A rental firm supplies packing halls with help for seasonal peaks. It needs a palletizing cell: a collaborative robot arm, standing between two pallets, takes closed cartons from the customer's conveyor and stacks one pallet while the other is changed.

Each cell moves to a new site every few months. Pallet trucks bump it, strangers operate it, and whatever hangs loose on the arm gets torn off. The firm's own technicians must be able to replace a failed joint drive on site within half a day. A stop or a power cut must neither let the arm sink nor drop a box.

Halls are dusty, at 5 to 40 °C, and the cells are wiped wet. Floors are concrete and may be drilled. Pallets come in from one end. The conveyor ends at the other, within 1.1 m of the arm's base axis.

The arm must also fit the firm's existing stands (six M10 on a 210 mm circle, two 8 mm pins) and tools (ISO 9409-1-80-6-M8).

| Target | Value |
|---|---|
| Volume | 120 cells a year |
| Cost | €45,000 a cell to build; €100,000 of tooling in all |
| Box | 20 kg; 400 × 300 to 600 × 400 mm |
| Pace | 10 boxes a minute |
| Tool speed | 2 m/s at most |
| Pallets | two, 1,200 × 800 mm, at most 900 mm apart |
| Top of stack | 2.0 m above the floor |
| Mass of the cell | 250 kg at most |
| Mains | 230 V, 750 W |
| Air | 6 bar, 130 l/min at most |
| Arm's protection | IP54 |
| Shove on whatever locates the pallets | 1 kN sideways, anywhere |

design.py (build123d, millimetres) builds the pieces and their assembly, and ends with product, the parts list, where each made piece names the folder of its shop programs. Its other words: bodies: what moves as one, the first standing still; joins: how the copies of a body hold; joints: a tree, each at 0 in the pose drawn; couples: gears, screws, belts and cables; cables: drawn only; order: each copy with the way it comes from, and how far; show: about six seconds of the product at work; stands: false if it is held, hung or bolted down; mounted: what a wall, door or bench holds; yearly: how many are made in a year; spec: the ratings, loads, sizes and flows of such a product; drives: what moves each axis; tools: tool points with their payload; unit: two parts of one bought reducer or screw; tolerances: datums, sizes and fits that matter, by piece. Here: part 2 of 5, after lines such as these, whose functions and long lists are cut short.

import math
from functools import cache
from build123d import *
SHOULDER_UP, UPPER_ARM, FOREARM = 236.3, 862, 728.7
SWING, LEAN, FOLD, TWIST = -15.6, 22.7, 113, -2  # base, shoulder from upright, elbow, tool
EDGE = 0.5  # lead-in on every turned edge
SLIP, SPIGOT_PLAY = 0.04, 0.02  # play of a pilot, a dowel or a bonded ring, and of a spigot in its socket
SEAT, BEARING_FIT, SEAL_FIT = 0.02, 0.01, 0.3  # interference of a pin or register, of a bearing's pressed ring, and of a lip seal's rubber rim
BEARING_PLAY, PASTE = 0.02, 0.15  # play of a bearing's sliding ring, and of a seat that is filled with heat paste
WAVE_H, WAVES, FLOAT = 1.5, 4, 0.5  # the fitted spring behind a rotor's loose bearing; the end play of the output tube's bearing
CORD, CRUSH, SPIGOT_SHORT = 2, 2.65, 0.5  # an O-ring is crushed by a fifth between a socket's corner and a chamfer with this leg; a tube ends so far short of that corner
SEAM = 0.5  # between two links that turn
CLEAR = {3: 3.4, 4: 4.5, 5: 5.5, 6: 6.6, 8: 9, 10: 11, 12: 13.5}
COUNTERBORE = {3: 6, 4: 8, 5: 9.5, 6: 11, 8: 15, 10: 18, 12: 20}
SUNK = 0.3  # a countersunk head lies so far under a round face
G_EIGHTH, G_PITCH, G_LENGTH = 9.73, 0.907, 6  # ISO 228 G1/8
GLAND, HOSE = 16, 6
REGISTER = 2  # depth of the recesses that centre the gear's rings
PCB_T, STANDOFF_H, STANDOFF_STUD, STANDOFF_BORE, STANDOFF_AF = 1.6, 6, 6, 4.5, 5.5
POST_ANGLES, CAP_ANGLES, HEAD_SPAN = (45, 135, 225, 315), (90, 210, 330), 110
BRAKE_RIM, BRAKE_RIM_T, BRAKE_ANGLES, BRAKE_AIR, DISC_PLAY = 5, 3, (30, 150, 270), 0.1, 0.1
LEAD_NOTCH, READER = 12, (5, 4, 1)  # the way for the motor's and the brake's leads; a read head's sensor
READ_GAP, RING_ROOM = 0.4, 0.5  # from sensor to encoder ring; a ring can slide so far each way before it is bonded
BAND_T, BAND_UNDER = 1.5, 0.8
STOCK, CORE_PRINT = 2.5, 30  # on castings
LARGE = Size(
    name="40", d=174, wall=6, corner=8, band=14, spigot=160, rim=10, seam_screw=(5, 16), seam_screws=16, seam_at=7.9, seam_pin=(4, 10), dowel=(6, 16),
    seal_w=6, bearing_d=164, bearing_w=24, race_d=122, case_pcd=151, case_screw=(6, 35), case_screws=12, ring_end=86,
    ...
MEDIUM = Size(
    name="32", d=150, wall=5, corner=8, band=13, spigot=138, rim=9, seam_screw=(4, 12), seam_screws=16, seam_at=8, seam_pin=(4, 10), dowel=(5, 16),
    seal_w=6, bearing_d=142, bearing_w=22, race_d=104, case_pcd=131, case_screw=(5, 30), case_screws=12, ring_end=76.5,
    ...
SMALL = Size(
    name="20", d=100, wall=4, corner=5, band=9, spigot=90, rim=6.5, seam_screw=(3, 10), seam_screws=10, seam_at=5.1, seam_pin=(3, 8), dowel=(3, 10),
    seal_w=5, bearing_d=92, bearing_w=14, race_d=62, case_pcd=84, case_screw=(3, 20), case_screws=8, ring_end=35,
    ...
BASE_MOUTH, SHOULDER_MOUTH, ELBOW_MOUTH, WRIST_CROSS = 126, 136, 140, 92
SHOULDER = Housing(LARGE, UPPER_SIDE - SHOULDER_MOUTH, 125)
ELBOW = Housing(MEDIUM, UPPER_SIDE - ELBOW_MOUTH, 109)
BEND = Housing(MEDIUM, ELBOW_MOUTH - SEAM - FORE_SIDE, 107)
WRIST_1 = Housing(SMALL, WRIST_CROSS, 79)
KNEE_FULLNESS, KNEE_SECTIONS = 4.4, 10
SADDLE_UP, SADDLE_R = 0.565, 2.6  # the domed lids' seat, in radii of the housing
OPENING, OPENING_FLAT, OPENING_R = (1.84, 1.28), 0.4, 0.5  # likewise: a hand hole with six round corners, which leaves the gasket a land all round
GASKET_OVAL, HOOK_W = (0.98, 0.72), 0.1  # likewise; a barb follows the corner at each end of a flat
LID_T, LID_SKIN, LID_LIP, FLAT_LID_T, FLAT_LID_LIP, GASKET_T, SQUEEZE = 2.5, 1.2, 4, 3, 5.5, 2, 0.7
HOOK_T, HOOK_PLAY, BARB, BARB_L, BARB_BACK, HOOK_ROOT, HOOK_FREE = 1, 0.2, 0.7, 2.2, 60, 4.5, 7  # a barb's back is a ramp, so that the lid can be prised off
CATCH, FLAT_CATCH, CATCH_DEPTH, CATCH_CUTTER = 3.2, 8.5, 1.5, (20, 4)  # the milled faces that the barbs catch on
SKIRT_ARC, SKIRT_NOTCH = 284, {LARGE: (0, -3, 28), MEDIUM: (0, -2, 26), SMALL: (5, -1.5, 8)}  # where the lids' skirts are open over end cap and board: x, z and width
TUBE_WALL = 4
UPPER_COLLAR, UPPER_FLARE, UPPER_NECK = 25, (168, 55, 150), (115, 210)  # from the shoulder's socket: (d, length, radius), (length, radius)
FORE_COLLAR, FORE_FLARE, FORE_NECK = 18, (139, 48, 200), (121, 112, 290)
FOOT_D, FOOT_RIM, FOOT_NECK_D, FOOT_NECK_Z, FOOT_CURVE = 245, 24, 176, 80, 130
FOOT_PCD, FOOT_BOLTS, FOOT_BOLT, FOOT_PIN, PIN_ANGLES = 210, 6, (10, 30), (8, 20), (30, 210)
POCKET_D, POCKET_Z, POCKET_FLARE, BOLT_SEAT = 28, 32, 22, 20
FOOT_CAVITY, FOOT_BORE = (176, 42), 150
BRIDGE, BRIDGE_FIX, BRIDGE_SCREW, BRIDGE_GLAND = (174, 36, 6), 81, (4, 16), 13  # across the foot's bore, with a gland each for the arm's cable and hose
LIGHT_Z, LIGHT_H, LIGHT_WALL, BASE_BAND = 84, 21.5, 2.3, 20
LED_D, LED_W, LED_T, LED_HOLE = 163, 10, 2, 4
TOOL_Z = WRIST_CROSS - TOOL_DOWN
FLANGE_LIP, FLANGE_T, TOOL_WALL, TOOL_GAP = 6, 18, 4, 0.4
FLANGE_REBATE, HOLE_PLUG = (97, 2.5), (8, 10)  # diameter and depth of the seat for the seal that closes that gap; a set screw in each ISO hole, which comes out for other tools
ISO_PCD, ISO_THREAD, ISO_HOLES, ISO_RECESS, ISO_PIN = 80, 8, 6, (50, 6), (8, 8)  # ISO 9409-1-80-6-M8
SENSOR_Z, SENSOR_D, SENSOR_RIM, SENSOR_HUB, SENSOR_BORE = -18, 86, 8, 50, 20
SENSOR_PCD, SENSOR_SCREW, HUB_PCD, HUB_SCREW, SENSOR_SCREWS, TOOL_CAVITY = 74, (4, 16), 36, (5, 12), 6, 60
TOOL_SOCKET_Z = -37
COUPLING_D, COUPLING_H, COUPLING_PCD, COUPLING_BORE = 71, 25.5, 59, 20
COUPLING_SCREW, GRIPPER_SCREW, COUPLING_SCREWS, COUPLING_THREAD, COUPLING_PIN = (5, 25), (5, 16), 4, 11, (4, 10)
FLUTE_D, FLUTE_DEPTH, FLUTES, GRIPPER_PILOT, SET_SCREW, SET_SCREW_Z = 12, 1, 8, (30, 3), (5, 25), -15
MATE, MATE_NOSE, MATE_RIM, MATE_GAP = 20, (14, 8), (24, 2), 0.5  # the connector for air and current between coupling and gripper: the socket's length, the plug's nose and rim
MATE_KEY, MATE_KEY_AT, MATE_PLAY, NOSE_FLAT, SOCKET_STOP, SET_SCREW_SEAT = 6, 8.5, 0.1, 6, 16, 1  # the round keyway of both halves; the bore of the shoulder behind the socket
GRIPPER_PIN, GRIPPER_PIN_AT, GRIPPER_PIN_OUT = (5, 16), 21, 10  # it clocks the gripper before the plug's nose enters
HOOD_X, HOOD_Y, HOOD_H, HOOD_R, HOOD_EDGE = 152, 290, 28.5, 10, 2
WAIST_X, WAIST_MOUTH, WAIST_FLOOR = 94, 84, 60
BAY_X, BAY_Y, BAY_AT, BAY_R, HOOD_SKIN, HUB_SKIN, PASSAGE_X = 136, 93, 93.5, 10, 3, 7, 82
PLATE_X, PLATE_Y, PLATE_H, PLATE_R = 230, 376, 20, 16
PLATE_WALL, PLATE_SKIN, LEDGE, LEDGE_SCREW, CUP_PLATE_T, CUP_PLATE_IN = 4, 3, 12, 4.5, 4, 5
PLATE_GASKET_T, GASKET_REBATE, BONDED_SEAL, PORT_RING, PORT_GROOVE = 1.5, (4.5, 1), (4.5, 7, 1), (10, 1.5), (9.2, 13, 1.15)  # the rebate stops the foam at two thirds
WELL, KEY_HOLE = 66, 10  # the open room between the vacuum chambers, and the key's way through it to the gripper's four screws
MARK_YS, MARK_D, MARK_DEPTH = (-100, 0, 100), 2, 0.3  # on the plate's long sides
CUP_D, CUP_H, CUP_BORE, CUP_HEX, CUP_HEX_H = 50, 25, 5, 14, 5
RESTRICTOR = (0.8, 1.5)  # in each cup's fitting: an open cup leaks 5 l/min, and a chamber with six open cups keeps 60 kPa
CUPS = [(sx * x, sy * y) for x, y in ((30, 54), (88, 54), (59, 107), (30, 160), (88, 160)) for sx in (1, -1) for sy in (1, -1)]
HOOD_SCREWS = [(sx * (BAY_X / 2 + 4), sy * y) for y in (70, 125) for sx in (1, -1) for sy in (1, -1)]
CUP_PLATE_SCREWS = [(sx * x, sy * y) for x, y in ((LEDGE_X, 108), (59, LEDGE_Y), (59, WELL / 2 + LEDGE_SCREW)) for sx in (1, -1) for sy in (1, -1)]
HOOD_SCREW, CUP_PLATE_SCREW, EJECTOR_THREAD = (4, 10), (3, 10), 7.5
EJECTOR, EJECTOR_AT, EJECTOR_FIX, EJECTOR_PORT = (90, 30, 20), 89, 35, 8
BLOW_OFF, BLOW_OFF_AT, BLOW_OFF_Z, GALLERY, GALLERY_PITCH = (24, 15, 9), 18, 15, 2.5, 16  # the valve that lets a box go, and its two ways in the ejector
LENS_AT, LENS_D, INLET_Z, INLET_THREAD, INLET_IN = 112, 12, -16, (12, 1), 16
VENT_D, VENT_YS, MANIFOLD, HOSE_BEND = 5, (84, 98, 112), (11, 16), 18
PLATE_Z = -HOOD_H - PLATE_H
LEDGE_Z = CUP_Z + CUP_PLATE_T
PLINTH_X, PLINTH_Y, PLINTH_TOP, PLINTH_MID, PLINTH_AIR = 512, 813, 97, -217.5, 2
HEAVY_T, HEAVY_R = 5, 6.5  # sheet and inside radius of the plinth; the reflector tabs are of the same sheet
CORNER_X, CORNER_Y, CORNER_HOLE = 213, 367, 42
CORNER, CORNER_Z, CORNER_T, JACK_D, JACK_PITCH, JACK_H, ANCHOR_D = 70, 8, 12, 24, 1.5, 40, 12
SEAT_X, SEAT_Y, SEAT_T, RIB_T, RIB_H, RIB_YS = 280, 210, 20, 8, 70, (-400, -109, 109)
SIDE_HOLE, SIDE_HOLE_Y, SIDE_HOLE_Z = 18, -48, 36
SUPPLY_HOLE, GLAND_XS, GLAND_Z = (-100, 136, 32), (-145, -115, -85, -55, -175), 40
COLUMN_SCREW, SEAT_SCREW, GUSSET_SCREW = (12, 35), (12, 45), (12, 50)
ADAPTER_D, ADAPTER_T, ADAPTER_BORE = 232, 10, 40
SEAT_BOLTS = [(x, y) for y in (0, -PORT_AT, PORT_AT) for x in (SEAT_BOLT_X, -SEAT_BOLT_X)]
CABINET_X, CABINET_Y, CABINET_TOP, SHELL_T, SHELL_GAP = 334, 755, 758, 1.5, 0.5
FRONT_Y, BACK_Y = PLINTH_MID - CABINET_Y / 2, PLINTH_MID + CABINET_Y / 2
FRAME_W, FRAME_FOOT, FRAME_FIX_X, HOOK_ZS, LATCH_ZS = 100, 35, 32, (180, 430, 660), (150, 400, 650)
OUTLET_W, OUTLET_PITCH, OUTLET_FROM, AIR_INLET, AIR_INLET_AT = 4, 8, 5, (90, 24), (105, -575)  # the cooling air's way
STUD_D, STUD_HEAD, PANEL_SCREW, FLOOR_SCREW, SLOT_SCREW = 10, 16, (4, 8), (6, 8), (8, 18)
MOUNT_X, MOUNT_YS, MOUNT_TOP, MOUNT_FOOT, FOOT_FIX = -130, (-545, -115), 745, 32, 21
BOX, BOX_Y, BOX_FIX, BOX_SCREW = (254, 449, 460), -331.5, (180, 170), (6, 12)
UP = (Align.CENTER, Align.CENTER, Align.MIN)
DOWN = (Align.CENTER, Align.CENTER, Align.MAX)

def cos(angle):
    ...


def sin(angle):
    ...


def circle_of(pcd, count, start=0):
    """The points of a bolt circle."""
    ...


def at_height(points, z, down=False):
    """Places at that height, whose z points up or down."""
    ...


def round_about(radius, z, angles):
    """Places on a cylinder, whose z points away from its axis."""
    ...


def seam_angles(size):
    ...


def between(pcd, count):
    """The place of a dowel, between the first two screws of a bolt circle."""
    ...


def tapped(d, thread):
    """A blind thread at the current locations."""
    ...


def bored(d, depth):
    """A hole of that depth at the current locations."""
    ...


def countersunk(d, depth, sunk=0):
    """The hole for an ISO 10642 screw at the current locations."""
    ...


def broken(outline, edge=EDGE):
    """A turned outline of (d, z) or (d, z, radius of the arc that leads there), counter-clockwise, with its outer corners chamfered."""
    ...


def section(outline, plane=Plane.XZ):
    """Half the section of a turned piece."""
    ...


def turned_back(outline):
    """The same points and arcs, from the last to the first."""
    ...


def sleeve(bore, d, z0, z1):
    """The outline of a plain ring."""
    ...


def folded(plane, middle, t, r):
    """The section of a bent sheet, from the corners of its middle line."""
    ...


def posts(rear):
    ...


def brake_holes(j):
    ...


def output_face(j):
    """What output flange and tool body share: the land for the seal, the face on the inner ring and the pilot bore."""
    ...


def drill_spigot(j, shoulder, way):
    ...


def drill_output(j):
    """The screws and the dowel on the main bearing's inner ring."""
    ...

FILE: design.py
@cache
def make_stator(j):
    top = j.z_stack + j.stack
    with BuildPart() as stator:
        revolve(section(broken(sleeve(j.gap_d, j.stator_d, j.z_stack, top))), Axis.Z)
        revolve(section(broken(sleeve(j.gap_d + 2.6, j.stator_d - 4.5, j.z_stack - j.turns, j.z_coil), 1.5)), Axis.Z)  # end windings
        with Locations((0, 0, j.z_stack)):
            with PolarLocations(j.gap_d / 2, j.slots):
                Box(2, 1.2, j.stack, align=UP, mode=Mode.SUBTRACT)
    return stator.part


@cache
def make_rotor(j):
    d = j.gap_d - 1.2
    with BuildPart() as rotor:
        revolve(section(broken(sleeve(j.rotor_bore, d, j.z_stack - 1, j.z_stack + j.stack + 1))), Axis.Z)
        with Locations((0, 0, j.z_stack - 1)):
            with PolarLocations(d / 2, j.poles):
                Box(4, 0.6, j.stack + 2, align=UP, mode=Mode.SUBTRACT)  # between the magnets
    return rotor.part


def race(bore, d):
    return bore + 0.3 * (d - bore)


@cache
def make_ball_bearing_inner(bore, d, w):
    rim = race(bore, d)
    with BuildPart() as ring:
        revolve(section(broken([(bore, 0), (rim, 0), (rim, w / 4), (rim + w / 4, w / 2), (rim, 3 * w / 4), (rim, w), (bore, w)], 0.3)), Axis.Z)
    return ring.part


@cache
def make_ball_bearing_outer(bore, d, w):
    rim, seal = race(bore, d) + 0.2, d - 0.3 * (d - bore)
    with BuildPart() as ring:
        revolve(section([(seal, 0), (d - 0.6, 0), (d, 0.3), (d, w - 0.3), (d - 0.6, w), (seal, w), (seal, w - 0.3), (rim, w - 0.3), (rim, 3 * w / 4), (rim + w / 4, w / 2), (rim, w / 4), (rim, 0.3), (seal, 0.3)]), Axis.Z)
    return ring.part


@cache
def make_wave_spring(j):
    """Drawn 0.2 into the bearing ring that it presses."""
    d, bore, t = j.wave[:3]
    rise, angles = (WAVE_H + 0.2 - t) / 2, range(0, 360, 15)
    rims = [Edge.make_spline([Vector(size / 2 * cos(a), size / 2 * sin(a), j.z_lip - 0.2 + rise * (1 + cos(WAVES * a))) for a in angles], periodic=True) for size in (bore, d)]
    with BuildPart() as spring:
        add(Solid.extrude(Face.make_surface_from_curves(*rims), (0, 0, t)))
    return spring.part


@cache
def make_brake_body(j):
    """Coil, springs and armature in one case, which clamp the disc when the coil has no current. Drawn released."""
    d, bore, rim, low, high = j.brake[0], j.brake_hub + 2, j.z_back - BRAKE_RIM_T, j.z_disc - BRAKE_AIR, j.z_disc + j.disc_t + BRAKE_AIR
    with BuildPart() as body:
        revolve(section(broken([(bore, j.z_brake), (d, j.z_brake), (d, rim), (j.brake_rim, rim), (j.brake_rim, j.z_back), (bore, j.z_back),
                                (bore, high), (0.9 * d, high), (0.9 * d, low), (bore, low)], 0.3)), Axis.Z)
        with Locations(*at_height(brake_holes(j), j.z_back)):
            bored(j.brake_screw[0], BRAKE_RIM_T)
    return body.part


@cache
def make_brake_disc(j):
    with BuildPart() as disc:
        with BuildSketch(Plane.XY.offset(j.z_disc)):
            Circle(0.45 * j.brake[0] - 0.5)
            with BuildSketch(mode=Mode.SUBTRACT):
                Circle((j.brake_hub + DISC_PLAY) / 2)
                Rectangle(j.flats + DISC_PLAY, j.brake[0], mode=Mode.INTERSECT)
        extrude(amount=j.disc_t)
    return disc.part


@cache
def make_motor_ring(j):
    """Neither encoder ring has a stop. A gauge that lies on the read heads' face of the end cap holds both at their height, within 0.03, while the bond sets."""
    rear, bore, hub, z_disc = j.rear, j.hub_d + j.tight + SLIP, (3 * j.rotor_bearing[0] + j.rotor_bearing[1]) / 4, j.z_lip + WAVE_H + 1.5
    with BuildPart() as ring:
        revolve(section(broken([(bore, j.z_lip + RING_ROOM), (hub, j.z_lip + RING_ROOM), (hub, z_disc), (rear.motor_ring, z_disc), (rear.motor_ring, j.z_ring),
                                (rear.output_ring + 2, j.z_ring), (rear.output_ring + 2, j.z_shaft), (bore, j.z_shaft)], 0.3)), Axis.Z)
    return ring.part


@cache
def make_output_ring(j):
    with BuildPart() as ring:
        revolve(section(broken(sleeve(j.tube_bearing[0] - BEARING_PLAY + SLIP, j.rear.output_ring, j.z_shaft + RING_ROOM, j.z_ring), 0.2)), Axis.Z)
    return ring.part


def head_plug(rear):
    """The middle of a read head's socket, which opens toward the board's rim."""
    return (0, rear.board_d / 2 - 4.5)


@cache
def make_read_head(rear, motor):
    """An arc of circuit board, whose sensor looks down on one ring."""
    track = (rear.motor_ring if motor else rear.output_ring) / 2 - 2.5
    with BuildPart() as head:
        revolve(section(sleeve(2 * track - 5, 2 * rear.post_r + 9, 0, PCB_T), Plane.XZ.rotated((0, 0, 90 - HEAD_SPAN / 2))), Axis.Z, HEAD_SPAN)
        with Locations((0, track, 0)):
            Box(*READER, align=DOWN)
        with Locations(*at_height(posts(rear)[:2], PCB_T)):
            bored(3.2, PCB_T)
    return head.part


@cache
def make_lip_seal(j):
    lip, heel, rim = j.land_d - 0.3, j.land_d + j.seal_w, j.bearing_d + SEAL_FIT
    with BuildPart() as seal:
        revolve(section([(heel, 0.5), (rim, 0.5), (rim, j.seal_w), (j.bearing_d - 3, j.seal_w), (j.bearing_d - 3, 2), (heel, 2), (lip + 2, j.seal_w - 1), (lip, j.seal_w - 1.5)]), Axis.Z)
    return seal.part


# ================================================================ housings, lids and bands
@cache
def knee(h, wall=0, past=0):
    """Two legs and the bend between them, lofted through sections that fan round the inner corner. With wall: the room inside."""
    r, corner = h.size.r - wall, h.size.corner + wall
    pivot, sections = Vector(r + corner, 0, h.cross - r - corner), []
    for k in range(KNEE_SECTIONS + 1):
        c, s = cos(90 * k / KNEE_SECTIONS), sin(90 * k / KNEE_SECTIONS)
        outer, way = (2 * r + corner) / (c ** KNEE_FULLNESS + s ** KNEE_FULLNESS) ** (1 / KNEE_FULLNESS), Vector(-c, 0, s)
        plane = Plane(pivot + way * (outer + corner) / 2, x_dir=way, z_dir=(s, 0, c))
        sections.append(Wire([Edge.make_ellipse(max((outer - corner) / 2, r), r, plane, start, start + 90) for start in (0, 90, 180, 270)]))
    return (Solid.make_cylinder(r, pivot.Z + past, Plane((0, 0, -past), x_dir=(-1, 0, 0), z_dir=(0, 0, 1))) + Solid.make_loft(sections)
            + Solid.make_cylinder(r, h.port - pivot.X + past, Plane((pivot.X, 0, h.cross), x_dir=(0, 0, 1), z_dir=(1, 0, 0))))


@cache
def tee(h, wall=0, past=0):
    """A barrel with a slanting top, and a branch that blends into it. With wall: the room inside."""
    j, r = h.size, h.size.r - wall
    with BuildPart(mode=Mode.PRIVATE) as body:
        with Locations(Location((0, 0, -past), (0, 0, 180))):
            Cylinder(r, h.top + r + past, align=UP)
        split(bisect_by=lid_plane(h).offset(-lid_depth(h) if wall else 0), keep=Keep.BOTTOM)
        if not wall:
            fillet(body.edges().filter_by(GeomType.ELLIPSE), h.edge)
        revolve(section([(0, 0), (2 * r - j.wall, 0), (2 * r - j.wall / 2, j.r), (2 * r, h.port - j.band), (2 * r, h.port + past), (0, h.port + past)] if wall else
                        [(0, 0), (2 * r - 1.5 * j.wall, 0), (2 * r, h.port - j.band - 1), (2 * r, h.port), (0, h.port)],
                        Plane((0, 0, h.cross), x_dir=(0, 0, 1), z_dir=(0, 1, 0))), Axis((0, 0, h.cross), (1, 0, 0)))
        if not wall:
            fillet([e for e in body.edges().filter_by(GeomType.BSPLINE) if e.bounding_box().min.Z < h.cross], h.blend)
    return body.part


def skin(h, wall=0, past=0):
    return (tee if h.top else knee)(h, wall, past)


def port_place(h):
    """The end of the side socket; z points into the housing."""
    return Pos(h.port, 0, h.cross) * Rot(0, -90, 0)


def lid_plane(h):
    """z points out through the lid; on a domed lid it lies on the crest of the seat."""
    if h.top:
        return Plane((0, 0, h.top), x_dir=(cos(h.slant), 0, sin(h.slant)), z_dir=(-sin(h.slant), 0, cos(h.slant)))
    return Plane((0, 0, h.cross), x_dir=(1, 0, 1), z_dir=(-1, 0, 1)).offset(SADDLE_UP * h.size.r)


def lid_recess(h):
    """Diameter and depth of the recess for a flat lid, and the diameter of the opening in it."""
    return h.size.d - 2 * h.edge - 4, FLAT_LID_T + GASKET_T - SQUEEZE, h.size.d - 2 * h.edge - 13


def lid_depth(h):
    return lid_recess(h)[1] + FLAT_LID_LIP


def above_saddle(h, lift=0):
    """All that lies beyond a domed lid's seat, or beyond a face parallel to it."""
    r, plane = h.size.r, lid_plane(h)
    radius, half = SADDLE_R * r + lift, 1.3 * r
    foot = math.sqrt(radius ** 2 - half ** 2) - SADDLE_R * r
    corners = [Vector(x, -2 * r, z) for x, z in ((half, foot), (half, r), (-half, r), (-half, foot))]
    side = Wire([Edge.make_three_point_arc(corners[3], (0, -2 * r, lift), corners[0]), *(Edge.make_line(a, b) for a, b in zip(corners, corners[1:]))])
    return plane * Solid.extrude(Face(side), (0, 4 * r, 0))


def opening_corners(h):
    """The centres of the round corners of a domed lid's hand hole: one at each end, and one at each end of its two flats."""
    tip, x, y = (size * h.size.r for size in (OPENING[0] / 2 - OPENING_R, OPENING_FLAT / 2, OPENING[1] / 2 - OPENING_R))
    return [(tip, 0), (x, y), (-x, y), (-tip, 0), (-x, -y), (x, -y)]


def opening(h, inset=0):
    """The hand hole under a lid, as a sketch in the lid's plane."""
    with BuildSketch(mode=Mode.PRIVATE) as hole:
        if h.top:
            Circle(lid_recess(h)[2] / 2 - inset)
        else:
            Polygon(*opening_corners(h), align=None)
            offset(amount=OPENING_R * h.size.r - inset)
    return hole.sketch


def through_opening(h, inset=0):
    """The hand hole as a prism, from under the lip outward."""
    low = lid_depth(h) + 1 if h.top else 0.19 * h.size.r + LID_LIP + 3
    return Solid.extrude((lid_plane(h).offset(-low) * opening(h, inset)).face(), lid_plane(h).z_dir * (low + 0.6 * h.size.r))


def catch_path(h):
    """Where the middle of the disc cutter runs: the diameter of a circle, or the length and spacing of two straights."""
    if h.top:
        return lid_recess(h)[2] + 2 * CATCH_DEPTH - CATCH_CUTTER[0]
    return (OPENING_FLAT + 2 * HOOK_W) * h.size.r, OPENING[1] * h.size.r + 2 * CATCH_DEPTH - CATCH_CUTTER[0]


def socket_collar(j):
    """The metal that a socket is bored in, about z from the socket's end."""
    bore, foot = j.spigot - 2 * STOCK, j.spigot - j.rim - STOCK
    return [(bore, -CORE_PRINT - 1), (j.d - 2, -CORE_PRINT - 1), (j.d - 2, j.socket + j.wall + 2), (foot, j.socket + j.wall - 1), (foot, j.socket - 1.5), (bore, j.socket - STOCK)]


def drive_collar(j):
    """The metal that a cartridge is bored into and screwed to."""
    mouth, bore = j.bearing_d - 2 * STOCK, j.pilot - 2 * STOCK
    return [(mouth, -CORE_PRINT - 1), (j.d - 2, -CORE_PRINT - 1), (j.d - 2, j.ring_end + 3), (bore, j.ring_end - 2), (bore, j.z_seat - STOCK), (mouth, j.z_seat - STOCK)]


@cache
def housing_room(h):
    """The hollow as cast, with the ends of its core."""
    j = h.size
    with BuildPart(mode=Mode.PRIVATE) as room:
        add(skin(h, j.wall, CORE_PRINT))
        revolve(section(socket_collar(j) if h is BEND else drive_collar(j)), Axis.Z, mode=Mode.SUBTRACT)
        revolve(port_place(h) * section(socket_collar(j)), Axis((0, 0, h.cross), (1, 0, 0)), mode=Mode.SUBTRACT)
        if h is not BEND:
            if not h.top:
                add(above_saddle(h, -LID_LIP), mode=Mode.SUBTRACT)
            add(through_opening(h, STOCK))
    return room.part


def socket_screw_places(j):
    return round_about(j.r - BAND_T, j.seam_at, seam_angles(j))


def pin_notch(j):
    """The plan and the depth of the notch in a socket's end that takes the spigot's pin."""
    pin = j.seam_pin[0]
    with BuildSketch(mode=Mode.PRIVATE) as notch:
        with Locations(((j.spigot + j.d) / 4, 0)):
            SlotCenterToCenter((j.d - j.spigot) / 2 + 2, pin + SLIP)
    return notch.sketch, 1.5 * pin + 0.5


def cut_notch(j, place):
    plan, depth = pin_notch(j)
    extrude(place * plan, depth, mode=Mode.SUBTRACT)


def cut_socket(j, place):
    """Machines a socket: its bore, the rebate for the band, and the screw holes and the pin's notch that the band hides."""
    axis = Axis(place)
    revolve(place * section([(0, -1), (j.spigot + 2 + 2 * EDGE, -1), (j.spigot, EDGE), (j.spigot, j.socket), (0, j.socket)]), axis, mode=Mode.SUBTRACT)
    revolve(place * section(sleeve(j.d - 2 * BAND_T, j.d + 4, -1, j.band)), axis, mode=Mode.SUBTRACT)
    with Locations(*(place * spot for spot in socket_screw_places(j))):
        countersunk(j.seam_screw[0], j.wall + 2, SUNK)
    cut_notch(j, place)


@cache
def make_housing(h):
    j = h.size
    with BuildPart() as housing:
        add(skin(h))
        add(housing_room(h), mode=Mode.SUBTRACT)
        revolve(section([(0, -1), (j.bearing_d + 2 + 2 * EDGE, -1), (j.bearing_d, EDGE), (j.bearing_d, j.z_seat), (j.pilot + 2 * EDGE, j.z_seat), (j.pilot, j.z_seat + EDGE),
                         (j.pilot, j.ring_end + 1), (0, j.ring_end + 1)]), Axis.Z, mode=Mode.SUBTRACT)
        with Locations(*at_height(circle_of(j.case_pcd, j.case_screws), j.z_seat, down=True)):
            tapped(j.case_screw[0], j.case_thread)
        with Locations(*at_height(between(j.case_pcd, j.case_screws), j.z_seat, down=True)):
            bored(j.dowel[0] - SEAT, j.dowel[1] - j.case_dowel_out + 1)
        if h.mouth_band:
            revolve(section(sleeve(j.d - 2 * BAND_T, j.d + 4, -1, h.mouth_band)), Axis.Z, mode=Mode.SUBTRACT)
        cut_socket(j, port_place(h))
        if h.top:
            with Locations(lid_plane(h).offset(1)):
                bored(lid_recess(h)[0], lid_recess(h)[1] + 1)
        else:
            add(above_saddle(h), mode=Mode.SUBTRACT)
        add(through_opening(h), mode=Mode.SUBTRACT)
        with BuildSketch(lid_plane(h).offset(-FLAT_CATCH if h.top else -CATCH)):
            if h.top:
                Circle((catch_path(h) + CATCH_CUTTER[0]) / 2)
            else:
                with GridLocations(1, catch_path(h)[1], 1, 2):
                    SlotCenterToCenter(catch_path(h)[0], CATCH_CUTTER[0])
        extrude(amount=-CATCH_CUTTER[1], mode=Mode.SUBTRACT)
    return housing.part


@cache
def make_elbow_bend():
    with BuildPart() as bend:
        add(skin(BEND))
        add(housing_room(BEND), mode=Mode.SUBTRACT)
        for place in (Location(), port_place(BEND)):
            cut_socket(MEDIUM, place)
    return bend.part


def hook(side, catch):
    """The section of a barb on a lid's skirt. Its back bears on the edge at x = side, z = -catch, and draws the lid onto its gasket."""
    root, slope, edge = side - HOOK_PLAY - HOOK_T / 2, cos(BARB_BACK) / sin(BARB_BACK), -catch - 0.02
    points = [(root, edge + (side - root) * slope), (root, edge - BARB_L), (side - HOOK_PLAY - 0.1, edge - BARB_L), (side + BARB, edge - BARB * slope - 0.3), (side + BARB, edge - BARB * slope)]
    return Face(Wire.make_polygon([(x, 0, z) for x, z in points]))


@cache
def make_domed_lid(h):
    """Built in the plane of its seat."""
    r, local = h.size.r, lid_plane(h).location.inverse()
    with BuildPart() as lid:
        add(local * (knee(h) & above_saddle(h, GASKET_T - SQUEEZE)))
        add(local * (knee(h, LID_T) & through_opening(h, HOOK_PLAY + HOOK_T + 0.1)), mode=Mode.SUBTRACT)
        skirt = (through_opening(h, HOOK_PLAY) - through_opening(h, HOOK_PLAY + HOOK_T)) & above_saddle(h, -CATCH - BARB_L + 0.1)
        add(local * (skirt - above_saddle(h, GASKET_T)))
        x, z, width = SKIRT_NOTCH[h.size]
        with Locations((x, 0, z)):
            Box(width, 2 * r, r, align=DOWN, mode=Mode.SUBTRACT)
        beside_barbs = Pos(0, 0, HOOK_ROOT) * Box(catch_path(h)[0] + 2 * HOOK_FREE, 2 * r, r, align=DOWN, mode=Mode.PRIVATE)
        relief = local * (through_opening(h, HOOK_PLAY - HOOK_T) - through_opening(h, HOOK_PLAY)) & beside_barbs  # lengthens the skirt where it bends
        add([slot & local * knee(h, LID_SKIN) for slot in relief.solids()], mode=Mode.SUBTRACT)
        arc = math.degrees(HOOK_W / OPENING_R)
        for x, y in (corner for corner in opening_corners(h) if corner[1]):
            start = math.copysign(90, y) - arc * (x * y > 0)
            revolve(Pos(x, y) * Rot(0, 0, start) * hook(OPENING_R * r, CATCH), Axis((x, y, 0), (0, 0, 1)), arc)
    return lid.part


@cache
def make_flat_lid(h):
    """Built in the plane of the housing's top."""
    d, _, hole = lid_recess(h)
    with BuildPart() as lid:
        Cylinder(d / 2 - 0.3, FLAT_LID_T, align=DOWN)
        chamfer(lid.edges().sort_by(Axis.Z)[-1], 0.6)
        skirt = section(sleeve(hole - 2 * (HOOK_PLAY + HOOK_T), hole - 2 * HOOK_PLAY, -FLAT_CATCH - BARB_L - 0.1, -FLAT_LID_T))
        revolve(Rot(0, 0, -SKIRT_ARC / 2) * skirt, Axis.Z, SKIRT_ARC)
        for turn in POST_ANGLES:
            revolve(Rot(0, 0, turn - 5) * hook(hole / 2, FLAT_CATCH), Axis.Z, 10)
    return lid.part


@cache
def make_lid_gasket(h):
    """Closed-cell foam between lid and seat, drawn free."""
    r = h.size.r
    with BuildPart() as gasket:
        if h.top:
            d, depth, hole = lid_recess(h)
            revolve(section(sleeve(hole + 1, d - 1, -depth, GASKET_T - depth)), Axis.Z)
        else:
            with BuildSketch(Plane.XY.offset(-r / 2), mode=Mode.PRIVATE) as outline:
                Ellipse(GASKET_OVAL[0] * r, GASKET_OVAL[1] * r)
                add(opening(h, -0.5), mode=Mode.SUBTRACT)
            seat = (lid_plane(h).location.inverse() * above_saddle(h)).faces().filter_by(GeomType.CYLINDER)[0]
            add(Solid.thicken((seat & Solid.extrude(outline.sketch.face(), (0, 0, r))).face(), GASKET_T, normal_override=(0, 0, 1)))
    return gasket.part


@cache
def make_band(j, width):
    """Stretched into the rebate at a seam."""
    with BuildPart() as band:
        revolve(section(sleeve(j.d - 2 * BAND_T - BAND_UNDER, j.d - BAND_UNDER, 0, width)), Axis.Z)
    return band.part


# ================================================================ arm tubes and foot; z runs from the first socket's end
UPPER_L, FORE_L = UPPER_ARM - SHOULDER.port - ELBOW.port, FOREARM - BEND.port - WRIST_1.port


def tube_outline(first, last, length, flank):
    """Outside, then the cast bore: a spigot at each end, and between them an even wall under the flank."""
    start, end, bores = SPIGOT_SHORT - first.socket, length + last.socket - SPIGOT_SHORT, [j.spigot - 2 * j.rim for j in (first, last)]
    (near, far), leg = (j.spigot - SPIGOT_PLAY for j in (first, last)), CRUSH - SPIGOT_SHORT
    inside = turned_back([(d - 2 * TUBE_WALL, *rest) for d, *rest in flank])
    return broken([(bores[0], start), (near - 2 * leg, start), (near, start + leg), (near, 0), (first.d, 0), *flank, (last.d, length), (far, length), (far, end - leg), (far - 2 * leg, end),
                   (bores[1], end), (bores[1], length - 3), (last.d - 2 * TUBE_WALL, length - 25), *inside, (bores[0], 3)])


def upper_tube_outline():
    return tube_outline(LARGE, MEDIUM, UPPER_L, [(LARGE.d, UPPER_COLLAR), UPPER_FLARE, (MEDIUM.d, UPPER_NECK[0], -UPPER_NECK[1])])


def forearm_tube_outline():
    return tube_outline(MEDIUM, SMALL, FORE_L, [(MEDIUM.d, FORE_COLLAR), FORE_FLARE, (*FORE_NECK[:2], -FORE_NECK[2])])


def arm_tube(outline, first, last, length):
    with BuildPart() as tube:
        revolve(section(outline), Axis.Z)
        drill_spigot(first, 0, -1)
        drill_spigot(last, length, 1)
    return tube.part


@cache
def make_upper_tube():
    return arm_tube(upper_tube_outline(), LARGE, MEDIUM, UPPER_L)


@cache
def make_forearm_tube():
    return arm_tube(forearm_tube_outline(), MEDIUM, SMALL, FORE_L)


FOOT_H, LED_Z = BASE_MOUTH - SEAM, LIGHT_Z + (LIGHT_H - LED_W) / 2
FOOT_SOCKET = Pos(0, 0, FOOT_H) * Rot(0, 0, SWING - 90) * Rot(180, 0, 0)  # it follows the output flange of the base joint


def foot_outline():
    neck, floor = LARGE.d - 2 * BAND_T, FOOT_H - LARGE.socket
    return broken([(FOOT_CAVITY[0], 0), (FOOT_D, 0), (FOOT_D, FOOT_RIM), (FOOT_NECK_D, FOOT_NECK_Z, -FOOT_CURVE), (FOOT_NECK_D, LIGHT_Z), (neck, LIGHT_Z),
                   (neck, LED_Z), (LED_D, LED_Z), (LED_D, LED_Z + LED_W), (neck, LED_Z + LED_W), (neck, FOOT_H),
                   (LARGE.spigot, FOOT_H), (LARGE.spigot, floor), (FOOT_BORE, floor), (FOOT_BORE, FOOT_CAVITY[1]), FOOT_CAVITY])


def foot_pocket():
    """The plan of the pocket over the bolt on +x."""
    r, reach = POCKET_D / 2, FOOT_D / 2 - FOOT_PCD / 2 + 8
    near = [Vector(FOOT_PCD / 2 - r * sin(POCKET_FLARE), side * r * cos(POCKET_FLARE)) for side in (1, -1)]
    far = [p + Vector(cos(POCKET_FLARE), side * sin(POCKET_FLARE)) * reach for p, side in zip(near, (1, -1))]
    return Face(Wire([Edge.make_three_point_arc(near[0], (FOOT_PCD / 2 - r, 0), near[1]), *(Edge.make_line(a, b) for a, b in ((near[1], far[1]), (far[1], far[0]), (far[0], near[0])))]))


def foot_pins():
    return [(FOOT_PCD / 2 * cos(angle), FOOT_PCD / 2 * sin(angle)) for angle in PIN_ANGLES]


def foot_screw_places():
    return [FOOT_SOCKET * place for place in socket_screw_places(LARGE)]


LED_LEAD = round_about(LED_D / 2 + 1, LED_Z + LED_W / 2, [120])[0]
BRIDGE_Z, BRIDGE_THREAD = FOOT_CAVITY[1] - BRIDGE[2], BRIDGE_SCREW[1] - BRIDGE[2] + 1
BRIDGE_SCREWS, BRIDGE_GLANDS = circle_of(2 * BRIDGE_FIX, 2), circle_of(2 * BRIDGE_GLAND, 2)

@cache
def make_foot():
    with BuildPart() as foot:
        revolve(section(foot_outline()), Axis.Z)
        for k in range(FOOT_BOLTS):
            extrude(Rot(0, 0, 360 * k / FOOT_BOLTS) * Pos(0, 0, POCKET_Z) * foot_pocket(), FOOT_NECK_Z - POCKET_Z, dir=(0, 0, 1), mode=Mode.SUBTRACT)
        with Locations(*at_height(circle_of(FOOT_PCD, FOOT_BOLTS), POCKET_Z)):
            bored(CLEAR[FOOT_BOLT[0]], POCKET_Z)
            bored(COUNTERBORE[FOOT_BOLT[0]], POCKET_Z - BOLT_SEAT)
        with Locations(*at_height(foot_pins(), 0, down=True)):
            bored(FOOT_PIN[0] + 0.1, FOOT_PIN[1] - ADAPTER_T + 2)
        with Locations(*foot_screw_places()):
            countersunk(LARGE.seam_screw[0], LARGE.wall + 2, SUNK)
        cut_notch(LARGE, FOOT_SOCKET)
        with Locations(LED_LEAD):
            bored(LED_HOLE, (LED_D - FOOT_BORE) / 2 + 2)
        with Locations(*at_height(BRIDGE_SCREWS, FOOT_CAVITY[1], down=True)):
            tapped(BRIDGE_SCREW[0], BRIDGE_THREAD)
    return foot.part


@cache
def make_cable_bridge():
    """Its glands grip the hose and the end of the cable's jacket, and bear what hangs in the column."""
    length, width, t = BRIDGE
    with BuildPart() as bridge:
        with BuildSketch():
            SlotOverall(length, width)
        extrude(amount=t)
        with Locations(*at_height(BRIDGE_SCREWS, t)):
            bored(CLEAR[BRIDGE_SCREW[0]], t)
        with Locations(*at_height(BRIDGE_GLANDS, t)):
            bored(GLAND, t)  # tapped through
    return bridge.part


def light_ring_outline():
    return broken(sleeve(FOOT_NECK_D - 2 * LIGHT_WALL, FOOT_NECK_D, 0, LIGHT_H))


@cache
def make_light_ring():
    with BuildPart() as ring:
        revolve(section(light_ring_outline()), Axis.Z)
    return ring.part


@cache
def make_led_strip():
    with BuildPart() as strip:
        revolve(section(sleeve(LED_D, LED_D + 2 * LED_T, 1, LED_W - 1)), Axis.Z, 356)
    return strip.part


# ================================================================ tool end, in the coordinates of the last joint
FLANGE_TOP = TOOL_Z + FLANGE_T
TOOL_SOCKET = round_about(SMALL.r, TOOL_SOCKET_Z, [180])[0]


def tool_body_outline():
    bore, end = SMALL.d - 2 * TOOL_WALL, TOOL_Z + FLANGE_LIP + TOOL_GAP
    return broken([(bore, end), (SMALL.d, end), (SMALL.d, -SEAM), *output_face(SMALL), (TOOL_CAVITY, SMALL.z_plate), (TOOL_CAVITY, SENSOR_Z),
                   (SENSOR_D + SLIP, SENSOR_Z), (SENSOR_D + SLIP, SENSOR_Z - REGISTER), (bore, SENSOR_Z - REGISTER)])


@cache
def make_tool_body():
    with BuildPart() as body:
        revolve(section(tool_body_outline()), Axis.Z)
        drill_output(SMALL)
        with Locations(*at_height(circle_of(SENSOR_PCD, SENSOR_SCREWS, 30), SENSOR_Z, down=True)):
            tapped(SENSOR_SCREW[0], SENSOR_SCREW[1] - SENSOR_RIM + 2)
        with Locations(TOOL_SOCKET):
            bored(8, TOOL_WALL + 1)  # M8 x 0.5, for the tool socket
    return body.part


@cache
def make_force_sensor():
    with BuildPart() as sensor:
        revolve(section(broken([(SENSOR_BORE, FLANGE_TOP - REGISTER), (SENSOR_HUB, FLANGE_TOP - REGISTER), (SENSOR_HUB, SENSOR_Z - SENSOR_RIM), (SENSOR_D, SENSOR_Z - SENSOR_RIM),
                                (SENSOR_D, SENSOR_Z), (SENSOR_BORE, SENSOR_Z)])), Axis.Z)
        with Locations(*at_height(circle_of(SENSOR_PCD, SENSOR_SCREWS, 30), SENSOR_Z)):
            bored(CLEAR[SENSOR_SCREW[0]], SENSOR_RIM)
        with Locations(*at_height(circle_of(HUB_PCD, SENSOR_SCREWS), FLANGE_TOP - REGISTER, down=True)):
            bored(HUB_SCREW[0], HUB_SCREW[1])
    return sensor.part


FLANGE_SPIGOT, REBATE_Z = SMALL.d - 2 * (TOOL_WALL + TOOL_GAP), TOOL_Z + FLANGE_LIP - FLANGE_REBATE[1]


@cache
def make_flange_seal():
    """Stretched round the tool flange's spigot. Its thin lip leans on the tool body and barely loads the force sensor; it is drawn free."""
    d, bore, heel, tip = FLANGE_SPIGOT, FLANGE_SPIGOT - BAND_UNDER, REBATE_Z + 1, TOOL_Z + FLANGE_LIP + TOOL_GAP + 0.2
    with BuildPart() as seal:
        revolve(section([(bore, REBATE_Z), (d + 4, REBATE_Z), (d + 4, heel), (d + 2, heel), (d + 4.6, tip - 0.3), (d + 4, tip), (d + 0.8, heel), (bore, heel)]), Axis.Z)
    return seal.part


def tool_flange_outline():
    spigot, (recess, depth), rim = FLANGE_SPIGOT, ISO_RECESS, FLANGE_REBATE[0]
    return broken([(recess, TOOL_Z), (SMALL.d, TOOL_Z), (SMALL.d, TOOL_Z + FLANGE_LIP), (rim, TOOL_Z + FLANGE_LIP), (rim, REBATE_Z), (spigot, REBATE_Z), (spigot, FLANGE_TOP), (SENSOR_HUB + SLIP, FLANGE_TOP),
                   (SENSOR_HUB + SLIP, FLANGE_TOP - REGISTER), (SENSOR_BORE, FLANGE_TOP - REGISTER), (SENSOR_BORE, TOOL_Z + depth), (recess, TOOL_Z + depth)])


HUB_SCREW_Z = TOOL_Z + ISO_RECESS[1] + HUB_SCREW[0] + SUNK  # the heads lie under the recess's floor
COUPLING_DOWEL = circle_of(COUPLING_PCD, 1, 180 / FLUTES)


@cache
def make_tool_flange():
    """ISO 9409-1-80-6-M8; the inner circle takes the coupling."""
    with BuildPart() as flange:
        revolve(section(tool_flange_outline()), Axis.Z)
        with Locations(*at_height(circle_of(ISO_PCD, ISO_HOLES, 30), TOOL_Z, down=True)):
            bored(ISO_THREAD, FLANGE_T)  # tapped through
        with Locations(*at_height(circle_of(ISO_PCD, 1, 180), TOOL_Z, down=True)):
            bored(*ISO_PIN)
        with Locations(*at_height(circle_of(COUPLING_PCD, COUPLING_SCREWS, 45), TOOL_Z, down=True)):
            tapped(COUPLING_SCREW[0], COUPLING_THREAD)
        with Locations(*at_height(COUPLING_DOWEL, TOOL_Z, down=True)):
            bored(COUPLING_PIN[0] - SEAT, COUPLING_PIN[1] / 2 + 2)
        with Locations(*at_height(circle_of(HUB_PCD, SENSOR_SCREWS), TOOL_Z, down=True)):
            bored(CLEAR[HUB_SCREW[0]], FLANGE_T)
            bored(COUNTERBORE[HUB_SCREW[0]], HUB_SCREW_Z - TOOL_Z)
    return flange.part


COUPLING_GRIP = 16
GRIPPER_SCREWS = circle_of(COUPLING_PCD, COUPLING_SCREWS, 180 / FLUTES)
SET_SCREW_AT = round_about(COUPLING_D / 2, SET_SCREW_Z, [180])[0]
MATE_Z, RIM_Z = SET_SCREW_Z - MATE / 2 + 1, -GRIPPER_PILOT[1] - EDGE  # the socket's mouth, in the coupling; the floor under the plug's rim, in the gripper


def coupling_outline():
    """z = 0 lies on the tool flange. A shoulder in the bore takes the air's thrust on the socket, 92 N, and a recess shuts in the plug's rim."""
    (pilot, h), spigot, recess, z_recess = GRIPPER_PILOT, ISO_RECESS[0] - SLIP, MATE_RIM[0] + 2 * MATE_PLAY, MATE_RIM[1] - COUPLING_H - GRIPPER_PILOT[1]
    return broken([(recess, -COUPLING_H - h), (pilot - SLIP, -COUPLING_H - h), (pilot - SLIP, -COUPLING_H), (COUPLING_D, -COUPLING_H), (COUPLING_D, 0), (spigot, 0), (spigot, 3),
                   (SOCKET_STOP, 3), (SOCKET_STOP, MATE_Z + MATE), (COUPLING_BORE, MATE_Z + MATE), (COUPLING_BORE, z_recess), (recess, z_recess)])


def coupling_flutes():
    return circle_of(COUPLING_D + FLUTE_D - 2 * FLUTE_DEPTH, FLUTES, 180 / FLUTES)


@cache
def make_coupling():
    with BuildPart() as coupling:
        revolve(section(coupling_outline()), Axis.Z)
        with Locations(*at_height(circle_of(COUPLING_PCD, COUPLING_SCREWS, 45), -COUPLING_H, down=True)):
            bored(CLEAR[COUPLING_SCREW[0]], COUPLING_H)
            bored(COUNTERBORE[COUPLING_SCREW[0]], COUPLING_H - COUPLING_GRIP)
        with Locations(*at_height(GRIPPER_SCREWS, -COUPLING_H, down=True)):
            tapped(GRIPPER_SCREW[0], GRIPPER_SCREW[1] - HUB_SKIN + 2)
        with Locations(SET_SCREW_AT):
            bored(SET_SCREW[0], (COUPLING_D - COUPLING_BORE) / 2 + 1)  # tapped through
        with Locations(*at_height(COUPLING_DOWEL, 0)):
            bored(COUPLING_PIN[0] + 0.1, COUPLING_PIN[1] / 2 + 1)
        with Locations(*at_height(coupling_flutes(), -COUPLING_H, down=True)):
            bored(FLUTE_D, COUPLING_GRIP)
        with Locations((MATE_KEY_AT, 0, MATE_Z + MATE)):
            bored(MATE_KEY, COUPLING_H)
        with Locations(*at_height([(0, -GRIPPER_PIN_AT)], -COUPLING_H, down=True)):
            bored(GRIPPER_PIN[0] + MATE_PLAY, GRIPPER_PIN_OUT + 1)
    return coupling.part


# ================================================================ gripper; +x is its front
def rounded(points, radius):
    """A polygon with round corners."""
    with BuildSketch(mode=Mode.PRIVATE) as shape:
        Polygon(*points, align=None)
        fillet(shape.vertices(), radius)
    return shape.sketch


def hood_plan():
    x, y = HOOD_X / 2, HOOD_Y / 2
    front = [(x, -y), (x, -WAIST_MOUTH / 2), (WAIST_X / 2, -WAIST_FLOOR / 2), (WAIST_X / 2, WAIST_FLOOR / 2), (x, WAIST_MOUTH / 2), (x, y)]
    return rounded(front + [(-a, -b) for a, b in front], HOOD_R)


INLET = Pos(WAIST_X / 2, 0, INLET_Z) * Rot(0, 90, 0)
VENTS = [Pos(-HOOD_X / 2, side * y, INLET_Z) * Rot(0, -90, 0) for y in VENT_YS for side in (1, -1)]
LENSES = [(0, LENS_AT), (0, -LENS_AT)]
EJECTOR_SCREWS = [(x, y) for y in (EJECTOR_AT, -EJECTOR_AT) for x in (EJECTOR_FIX, -EJECTOR_FIX)]
HOOD_THREAD, LEDGE_THREAD = HOOD_SCREW[1] - PLATE_SKIN + 1, 7
MARKS = [(side * ((PLATE_X + MARK_D) / 2 - MARK_DEPTH), y) for side in (1, -1) for y in MARK_YS]


@cache
def make_gripper_hood():
    with BuildPart() as hood:
        extrude(hood_plan(), HOOD_H, dir=(0, 0, -1))
        fillet(hood.edges().group_by(Axis.Z)[-1], HOOD_EDGE)
        with BuildSketch(Plane.XY.offset(-HOOD_H)):
            with Locations((0, BAY_AT), (0, -BAY_AT)):
                RectangleRounded(BAY_X, BAY_Y, BAY_R)
        extrude(amount=HOOD_H - HOOD_SKIN, mode=Mode.SUBTRACT)
        with Locations((0, 0, -HOOD_H)):
            Box(PASSAGE_X, 2 * BAY_AT, HOOD_H - HUB_SKIN, align=UP, mode=Mode.SUBTRACT)
        bored(GRIPPER_PILOT[0], -RIM_Z)
        bored(COUPLING_BORE, HUB_SKIN)
        with Locations((-MATE_KEY_AT, 0)):
            bored(MATE_KEY, HUB_SKIN)
        with Locations((0, GRIPPER_PIN_AT)):
            bored(GRIPPER_PIN[0] - SEAT, HUB_SKIN)
        with Locations(*GRIPPER_SCREWS):
            bored(CLEAR[GRIPPER_SCREW[0]], HUB_SKIN)
        with Locations(*LENSES):
            bored(LENS_D - 2, HOOD_SKIN)
        with Locations(*at_height(HOOD_SCREWS, -HOOD_H, down=True)):
            tapped(HOOD_SCREW[0], HOOD_THREAD)
        with Locations(INLET):
            bored(INLET_THREAD[0], (WAIST_X - PASSAGE_X) / 2)  # tapped through
        with Locations(*VENTS):
            bored(VENT_D, (HOOD_X - BAY_X) / 2)
    return hood.part


def recess_plan(inset=0):
    """The recess for the cup plate."""
    wall = PLATE_WALL + inset
    with BuildSketch(mode=Mode.PRIVATE) as plan:
        RectangleRounded(PLATE_X - 2 * wall, PLATE_Y - 2 * wall, PLATE_R - wall)
    return plan.sketch


CHAMBER_X, CHAMBER_Y = PLATE_X - 2 * (PLATE_WALL + LEDGE), (PLATE_Y - WELL) / 2 - PLATE_WALL - 2 * LEDGE
CHAMBERS = [(0, side * (WELL / 2 + LEDGE + CHAMBER_Y / 2)) for side in (1, -1)]


def chamber_plan(grow=0):
    """One vacuum chamber for each half of the cups."""
    with BuildSketch(mode=Mode.PRIVATE) as plan:
        RectangleRounded(CHAMBER_X + 2 * grow, CHAMBER_Y + 2 * grow, BAY_R + grow)
    return plan.sketch


def well_plan():
    with BuildSketch(mode=Mode.PRIVATE) as plan:
        RectangleRounded(CHAMBER_X, WELL, BAY_R)
    return plan.sketch


@cache
def make_gripper_plate():
    with BuildPart() as plate:
        with BuildSketch(Plane.XY.offset(PLATE_Z)):
            RectangleRounded(PLATE_X, PLATE_Y, PLATE_R)
        extrude(amount=PLATE_H)
        extrude(Pos(0, 0, PLATE_Z) * recess_plan(), LEDGE_Z - PLATE_Z, mode=Mode.SUBTRACT)
        extrude(Pos(0, 0, PLATE_Z) * well_plan(), PLATE_H - PLATE_SKIN, mode=Mode.SUBTRACT)
        for x, y in CHAMBERS:
            extrude(Pos(x, y, PLATE_Z) * chamber_plan(), PLATE_H - PLATE_SKIN, mode=Mode.SUBTRACT)
            extrude(Pos(x, y, LEDGE_Z) * chamber_plan(GASKET_REBATE[0]), GASKET_REBATE[1], mode=Mode.SUBTRACT)
        with Locations(*at_height(HOOD_SCREWS + EJECTOR_SCREWS, -HOOD_H)):
            bored(CLEAR[HOOD_SCREW[0]], PLATE_SKIN)
        with Locations((0, EJECTOR_AT, -HOOD_H), (0, -EJECTOR_AT, -HOOD_H)):
            bored(EJECTOR_PORT, PLATE_SKIN)
        with Locations(*at_height(GRIPPER_SCREWS, -HOOD_H)):
            bored(KEY_HOLE, PLATE_SKIN)
        with Locations(*at_height(MARKS, -HOOD_H)):
            bored(MARK_D, PLATE_H)
        with Locations(*at_height(CUP_PLATE_SCREWS, LEDGE_Z, down=True)):
            tapped(CUP_PLATE_SCREW[0], LEDGE_THREAD)
    return plate.part


@cache
def make_cup_plate():
    with BuildPart() as plate:
        extrude(recess_plan(0.5), CUP_PLATE_T)
        with Locations(*at_height(CUPS, CUP_PLATE_T)):
            bored(G_EIGHTH, CUP_PLATE_T)  # tapped through
        with Locations(*at_height(CUP_PLATE_SCREWS, CUP_PLATE_T)):
            bored(CLEAR[CUP_PLATE_SCREW[0]], CUP_PLATE_T)
        with Locations(*at_height(GRIPPER_SCREWS, CUP_PLATE_T)):
            bored(KEY_HOLE, CUP_PLATE_T)
    return plate.part


@cache
def make_plate_gasket():
    """A frame of closed-cell foam round one chamber, drawn free."""
    with BuildPart() as gasket:
        with BuildSketch():
            add(chamber_plan(GASKET_REBATE[0] - 0.2))
            add(chamber_plan(0.2), mode=Mode.SUBTRACT)
        extrude(amount=PLATE_GASKET_T)
    return gasket.part


def hexagon(across, z0, z1, mode=Mode.ADD):
    with BuildSketch(Plane.XY.offset(z0), mode=Mode.PRIVATE) as flats:
        RegularPolygon(across / 2, 6, major_radius=False)
    extrude(flats.sketch, z1 - z0, mode=mode)


@cache
def make_cup_fitting():
    with BuildPart() as fitting:
        revolve(section([(0, -2 * CUP_HEX_H), (9, -2 * CUP_HEX_H), (9, 0), (G_EIGHTH, 0), (G_EIGHTH, G_LENGTH), (0, G_LENGTH)]), Axis.Z)
        hexagon(CUP_HEX, -CUP_HEX_H, 0)
        with Locations((0, 0, G_LENGTH - RESTRICTOR[1])):
            bored(CUP_BORE, G_LENGTH + 2 * CUP_HEX_H)
        with Locations((0, 0, G_LENGTH)):
            bored(*RESTRICTOR)
    return fitting.part


@cache
def make_suction_cup():
    """A neck, one fold and the lip."""
    top, wall = -CUP_HEX_H, 1.2
    outside = [(CUP_D, -CUP_H), (CUP_D, wall - CUP_H), (0.5 * CUP_D, top - 13), (0.84 * CUP_D, top - 9), (0.84 * CUP_D, top - 7), (18, top - 3), (18, top)]
    inside = [(9, top), (9, top - 5), (18, top - 5), (0.76 * CUP_D, top - 8), (0.38 * CUP_D, top - 13), (0.9 * CUP_D, -CUP_H)]
    with BuildPart() as cup:
        revolve(section(outside + inside), Axis.Z)
    return cup.part


@cache
def make_ejector():
    """Valve, nozzle, non-return valve and vacuum switch in one block; it is fed at its front, draws from below and blows out at its back.
    A gallery leads from the feed through the blow-off valve to the vacuum port, on the cups' side of the non-return valve."""
    feed = HOOD_H + INLET_Z
    with BuildPart() as ejector:
        Box(*EJECTOR, align=UP)
        chamfer(ejector.edges().filter_by(Axis.Z), 2)
        Cylinder(EJECTOR_PORT / 2, EJECTOR[2] - 4, align=UP, mode=Mode.SUBTRACT)
        with Locations(Pos(-EJECTOR[0] / 2, 0, EJECTOR[2] - 8) * Rot(0, -90, 0)):
            bored(EJECTOR_PORT - 1, EJECTOR[0] / 2)
        with Locations(Pos(EJECTOR[0] / 2, 0, feed) * Rot(0, 90, 0)):
            bored(HOSE, 12)
        with Locations((BLOW_OFF_AT, 0, BLOW_OFF_Z)):
            Box(*BLOW_OFF, align=UP, mode=Mode.SUBTRACT)
        for side in (1, -1):
            with Locations((BLOW_OFF_AT + side * GALLERY_PITCH / 2, 0, feed)):
                Box(GALLERY, GALLERY, 2 * (BLOW_OFF_Z - feed), mode=Mode.SUBTRACT)
                Cylinder(GALLERY / 2 - 0.2, BLOW_OFF_AT - GALLERY_PITCH / 2, rotation=(0, side * 90, 0), align=UP, mode=Mode.SUBTRACT)
        with Locations(*at_height([(EJECTOR_FIX, 0), (-EJECTOR_FIX, 0)], 0, down=True)):
            bored(HOOD_SCREW[0], EJECTOR_THREAD)
        revolve(section(sleeve(*PORT_GROOVE[:2], 0, PORT_GROOVE[2])), Axis.Z, mode=Mode.SUBTRACT)
    return ejector.part


@cache
def make_blow_off_valve():
    """Shut without current. With the ejector's feed shut, it fills a chamber and its cups in 0.3 s, and the box is let go."""
    with BuildPart() as valve:
        with Locations((BLOW_OFF_AT, 0, BLOW_OFF_Z)):
            Box(*BLOW_OFF, align=UP)
        chamfer(valve.edges().group_by(Axis.Z)[-1], 1)
    return valve.part


@cache
def make_air_manifold():
    """Its stem is pushed into the gripper's plug; one arm for each ejector, and one for the inlet."""
    (d, reach), top = MANIFOLD, -HUB_SKIN - MATE_RIM[1]
    with BuildPart() as manifold:
        revolve(section([(0, INLET_Z - d / 2 - 0.5), (d + 1, INLET_Z - d / 2 - 0.5), (d + 1, top), (HOSE + SEAT, top), (HOSE + SEAT, top + 10), (0, top + 10)]), Axis.Z)
        with Locations(*round_about(reach, INLET_Z, (-90, 0, 90))):
            Cylinder(d / 2, reach, align=DOWN)
            bored(HOSE, reach / 2 + 2)
            bored(HOSE - 2.2, reach)
        with Locations((0, 0, top + 10)):
            bored(HOSE - 2, top + 12.5 - INLET_Z)
    return manifold.part


@cache
def make_gripper_socket():
    # Air passes on the axis, and eight contacts stand round it; contacts and seal are left out
    (nose, deep), d = MATE_NOSE, COUPLING_BORE - SLIP
    with BuildPart() as socket:
        revolve(section(broken([(HOSE - 2, MATE_Z), (d, MATE_Z), (d, MATE_Z + MATE), (HOSE, MATE_Z + MATE), (HOSE, MATE_Z + deep + 2), (HOSE - 2, MATE_Z + deep + 2)])), Axis.Z)
        with Locations((MATE_KEY_AT, 0, MATE_Z + EDGE)):
            Cylinder((MATE_KEY - MATE_PLAY) / 2, MATE - 2 * EDGE, align=UP)
        with BuildSketch(Plane.XY.offset(MATE_Z)):
            Circle((nose + SLIP) / 2)
            with Locations((NOSE_FLAT + MATE_PLAY, 0)):
                Rectangle(nose, nose, align=(Align.MIN, Align.CENTER), mode=Mode.SUBTRACT)
        extrude(amount=deep, mode=Mode.SUBTRACT)
        with Locations(*round_about(d / 2, SET_SCREW_Z, [180])):
            bored(SET_SCREW[0] + 2 * MATE_PLAY, SET_SCREW_SEAT)
    return socket.part


@cache
def make_gripper_plug():
    """In the gripper's coordinates. The air's thrust presses its rim onto the hood."""
    (nose, deep), (rim, rim_t), d, shoulder = MATE_NOSE, MATE_RIM, COUPLING_BORE - MATE_PLAY, COUPLING_H + MATE_Z - MATE_GAP
    low = -HUB_SKIN - rim_t
    with BuildPart() as plug:
        revolve(section(broken([(HOSE, low), (d, low), (d, RIM_Z), (rim, RIM_Z), (rim, RIM_Z + rim_t), (d, RIM_Z + rim_t), (d, shoulder), (nose, shoulder), (nose, shoulder + deep),
                                (HOSE - 2, shoulder + deep), (HOSE - 2, low + 10.5), (HOSE, low + 10.5)])), Axis.Z)
        with Locations((-MATE_KEY_AT, 0, RIM_Z)):
            Cylinder((MATE_KEY - MATE_PLAY) / 2, RIM_Z - low - EDGE, align=DOWN)
        with Locations((-NOSE_FLAT, 0, shoulder)):
            Box(nose, nose, deep, align=(Align.MAX, Align.CENTER, Align.MIN), mode=Mode.SUBTRACT)
    return plug.part


@cache
def make_air_inlet():
    """A bulkhead union: a hose socket at each end, and the outer one shuts when it is empty."""
    d = INLET_THREAD[0]
    with BuildPart() as inlet:
        revolve(section([(0, -INLET_IN), (d - 1.5, -INLET_IN), (d - 1.5, -G_LENGTH - 2), (d, -G_LENGTH - 2), (d, 15), (9, 15), (9, 16.5), (11, 16.5), (11, 18), (0, 18)]), Axis.Z)
        hexagon(14, 0, 6)
        with Locations((0, 0, 18), Pos(0, 0, -INLET_IN) * Rot(180, 0, 0)):
            bored(HOSE, 10)
            bored(HOSE - 2, 16)
    return inlet.part


@cache
def make_status_lamp():
    barrel = LENS_D - 2 + 0.08  # its ribs grip in the hole
    with BuildPart() as lamp:
        revolve(section([(0, -8), (barrel, -8), (barrel, 0), (LENS_D, 0), (LENS_D - 2, 1), (0, 1)]), Axis.Z)
    return lamp.part


@cache
def make_tool_socket():
    with BuildPart() as socket:
        revolve(section([(0, -9), (8, -9), (8, 0), (11, 0), (11, 1.5), (10, 2), (6.5, 2), (6.5, -3), (0, -3)]), Axis.Z)
    return socket.part


# ================================================================ plinth and column
PLINTH_UNDER, PLINTH_BACK = PLINTH_TOP - HEAVY_T, PLINTH_MID + PLINTH_Y / 2
CORNERS = [(sx * CORNER_X, PLINTH_MID + sy * CORNER_Y) for sx in (1, -1) for sy in (1, -1)]
GLANDS = [Pos(x, PLINTH_BACK, GLAND_Z) * Rot(-90, 0, 0) for x in GLAND_XS]
FRAMES = [Pos(0, FRONT_Y + SHELL_T, 0), Pos(0, BACK_Y - SHELL_T, 0) * Rot(0, 0, 180)]
FRAME_FEET = [(x, FOOT_FIX) for x in (-FRAME_FIX_X, FRAME_FIX_X)]
MOUNT_FEET = [(MOUNT_X - FOOT_FIX, y) for y in (MOUNT_YS[0] + 30, BOX_Y, MOUNT_YS[1] - 30)]
FLOOR_SCREWS = [tuple((frame * Pos(x, y)).position)[:2] for frame in FRAMES for x, y in FRAME_FEET] + MOUNT_FEET


@cache
def make_plinth():
    """A tray, upside down, with open corners."""
    top, bend = PLINTH_TOP - HEAVY_T / 2, HEAVY_T + HEAVY_R
    with BuildPart() as plinth:
        for turn, across, along in ((0, PLINTH_X, PLINTH_Y), (90, PLINTH_Y, PLINTH_X)):
            middle, half = Pos(0, PLINTH_MID, 0) * Rot(0, 0, turn), (across - HEAVY_T) / 2
            extrude(middle * folded(Plane.XZ, [(-half, PLINTH_AIR), (-half, top), (half, top), (half, PLINTH_AIR)], HEAVY_T, HEAVY_R), along / 2 - bend, both=True)
            with Locations(middle * Pos(half, 0, PLINTH_AIR), middle * Pos(-half, 0, PLINTH_AIR)):
                Box(HEAVY_T, along - 2 * HEAVY_T - 1, PLINTH_UNDER - bend - PLINTH_AIR, align=UP)
        with Locations(*at_height(CORNERS, PLINTH_TOP)):
            bored(CORNER_HOLE, HEAVY_T)
        with Locations(*at_height(SEAT_BOLTS, PLINTH_TOP)):
            bored(CLEAR[SEAT_SCREW[0]], HEAVY_T)
        with Locations(*at_height(FLOOR_SCREWS, PLINTH_TOP)):
            bored(FLOOR_SCREW[0], HEAVY_T)  # tapped through
        with Locations((*SUPPLY_HOLE[:2], PLINTH_TOP)):
            bored(SUPPLY_HOLE[2], HEAVY_T)
        with BuildSketch(Plane.XY.offset(PLINTH_UNDER)):
            with Locations(*((side * AIR_INLET_AT[0], AIR_INLET_AT[1]) for side in (1, -1))):
                SlotOverall(*AIR_INLET)
        extrude(amount=HEAVY_T, mode=Mode.SUBTRACT)
        with Locations(*(Pos(side * PLINTH_X / 2, SIDE_HOLE_Y, SIDE_HOLE_Z) * Rot(0, side * 90, 0) for side in (1, -1))):
            bored(SIDE_HOLE, HEAVY_T)
        with Locations(*GLANDS):
            bored(GLAND, HEAVY_T)  # tapped through
    return plinth.part


@cache
def make_plinth_rib():
    """Stands between the skirts, under z = 0."""
    half, cut = PLINTH_X / 2 - HEAVY_T, 2 * HEAVY_T
    with BuildPart() as rib:
        with BuildSketch(Plane.XZ):
            Polygon((-half, -RIB_H), (half, -RIB_H), (half, -cut), (half - cut, 0), (cut - half, 0), (-half, -cut), align=None)
        extrude(amount=RIB_T / 2, both=True)
    return rib.part


@cache
def make_column_seat():
    """Under the plinth's top, between two ribs."""
    with BuildPart() as seat:
        Box(SEAT_X, SEAT_Y, SEAT_T, align=DOWN)
        with Locations(*SEAT_BOLTS):
            bored(SEAT_SCREW[0], SEAT_T)  # tapped through
    return seat.part


@cache
def make_corner_plate():
    """Its thread lies on the origin, and the plinth's corner toward +x, +y."""
    x, y = PLINTH_X / 2 - HEAVY_T - CORNER_X, PLINTH_Y / 2 - HEAVY_T - CORNER_Y
    with BuildPart() as plate:
        with BuildSketch():
            Polygon((x, y), (x - CORNER, y), (x - CORNER, y - CORNER), (x, y - CORNER), align=None)
            Circle(JACK_D / 2, mode=Mode.SUBTRACT)  # tapped through
        extrude(amount=CORNER_T)
    return plate.part
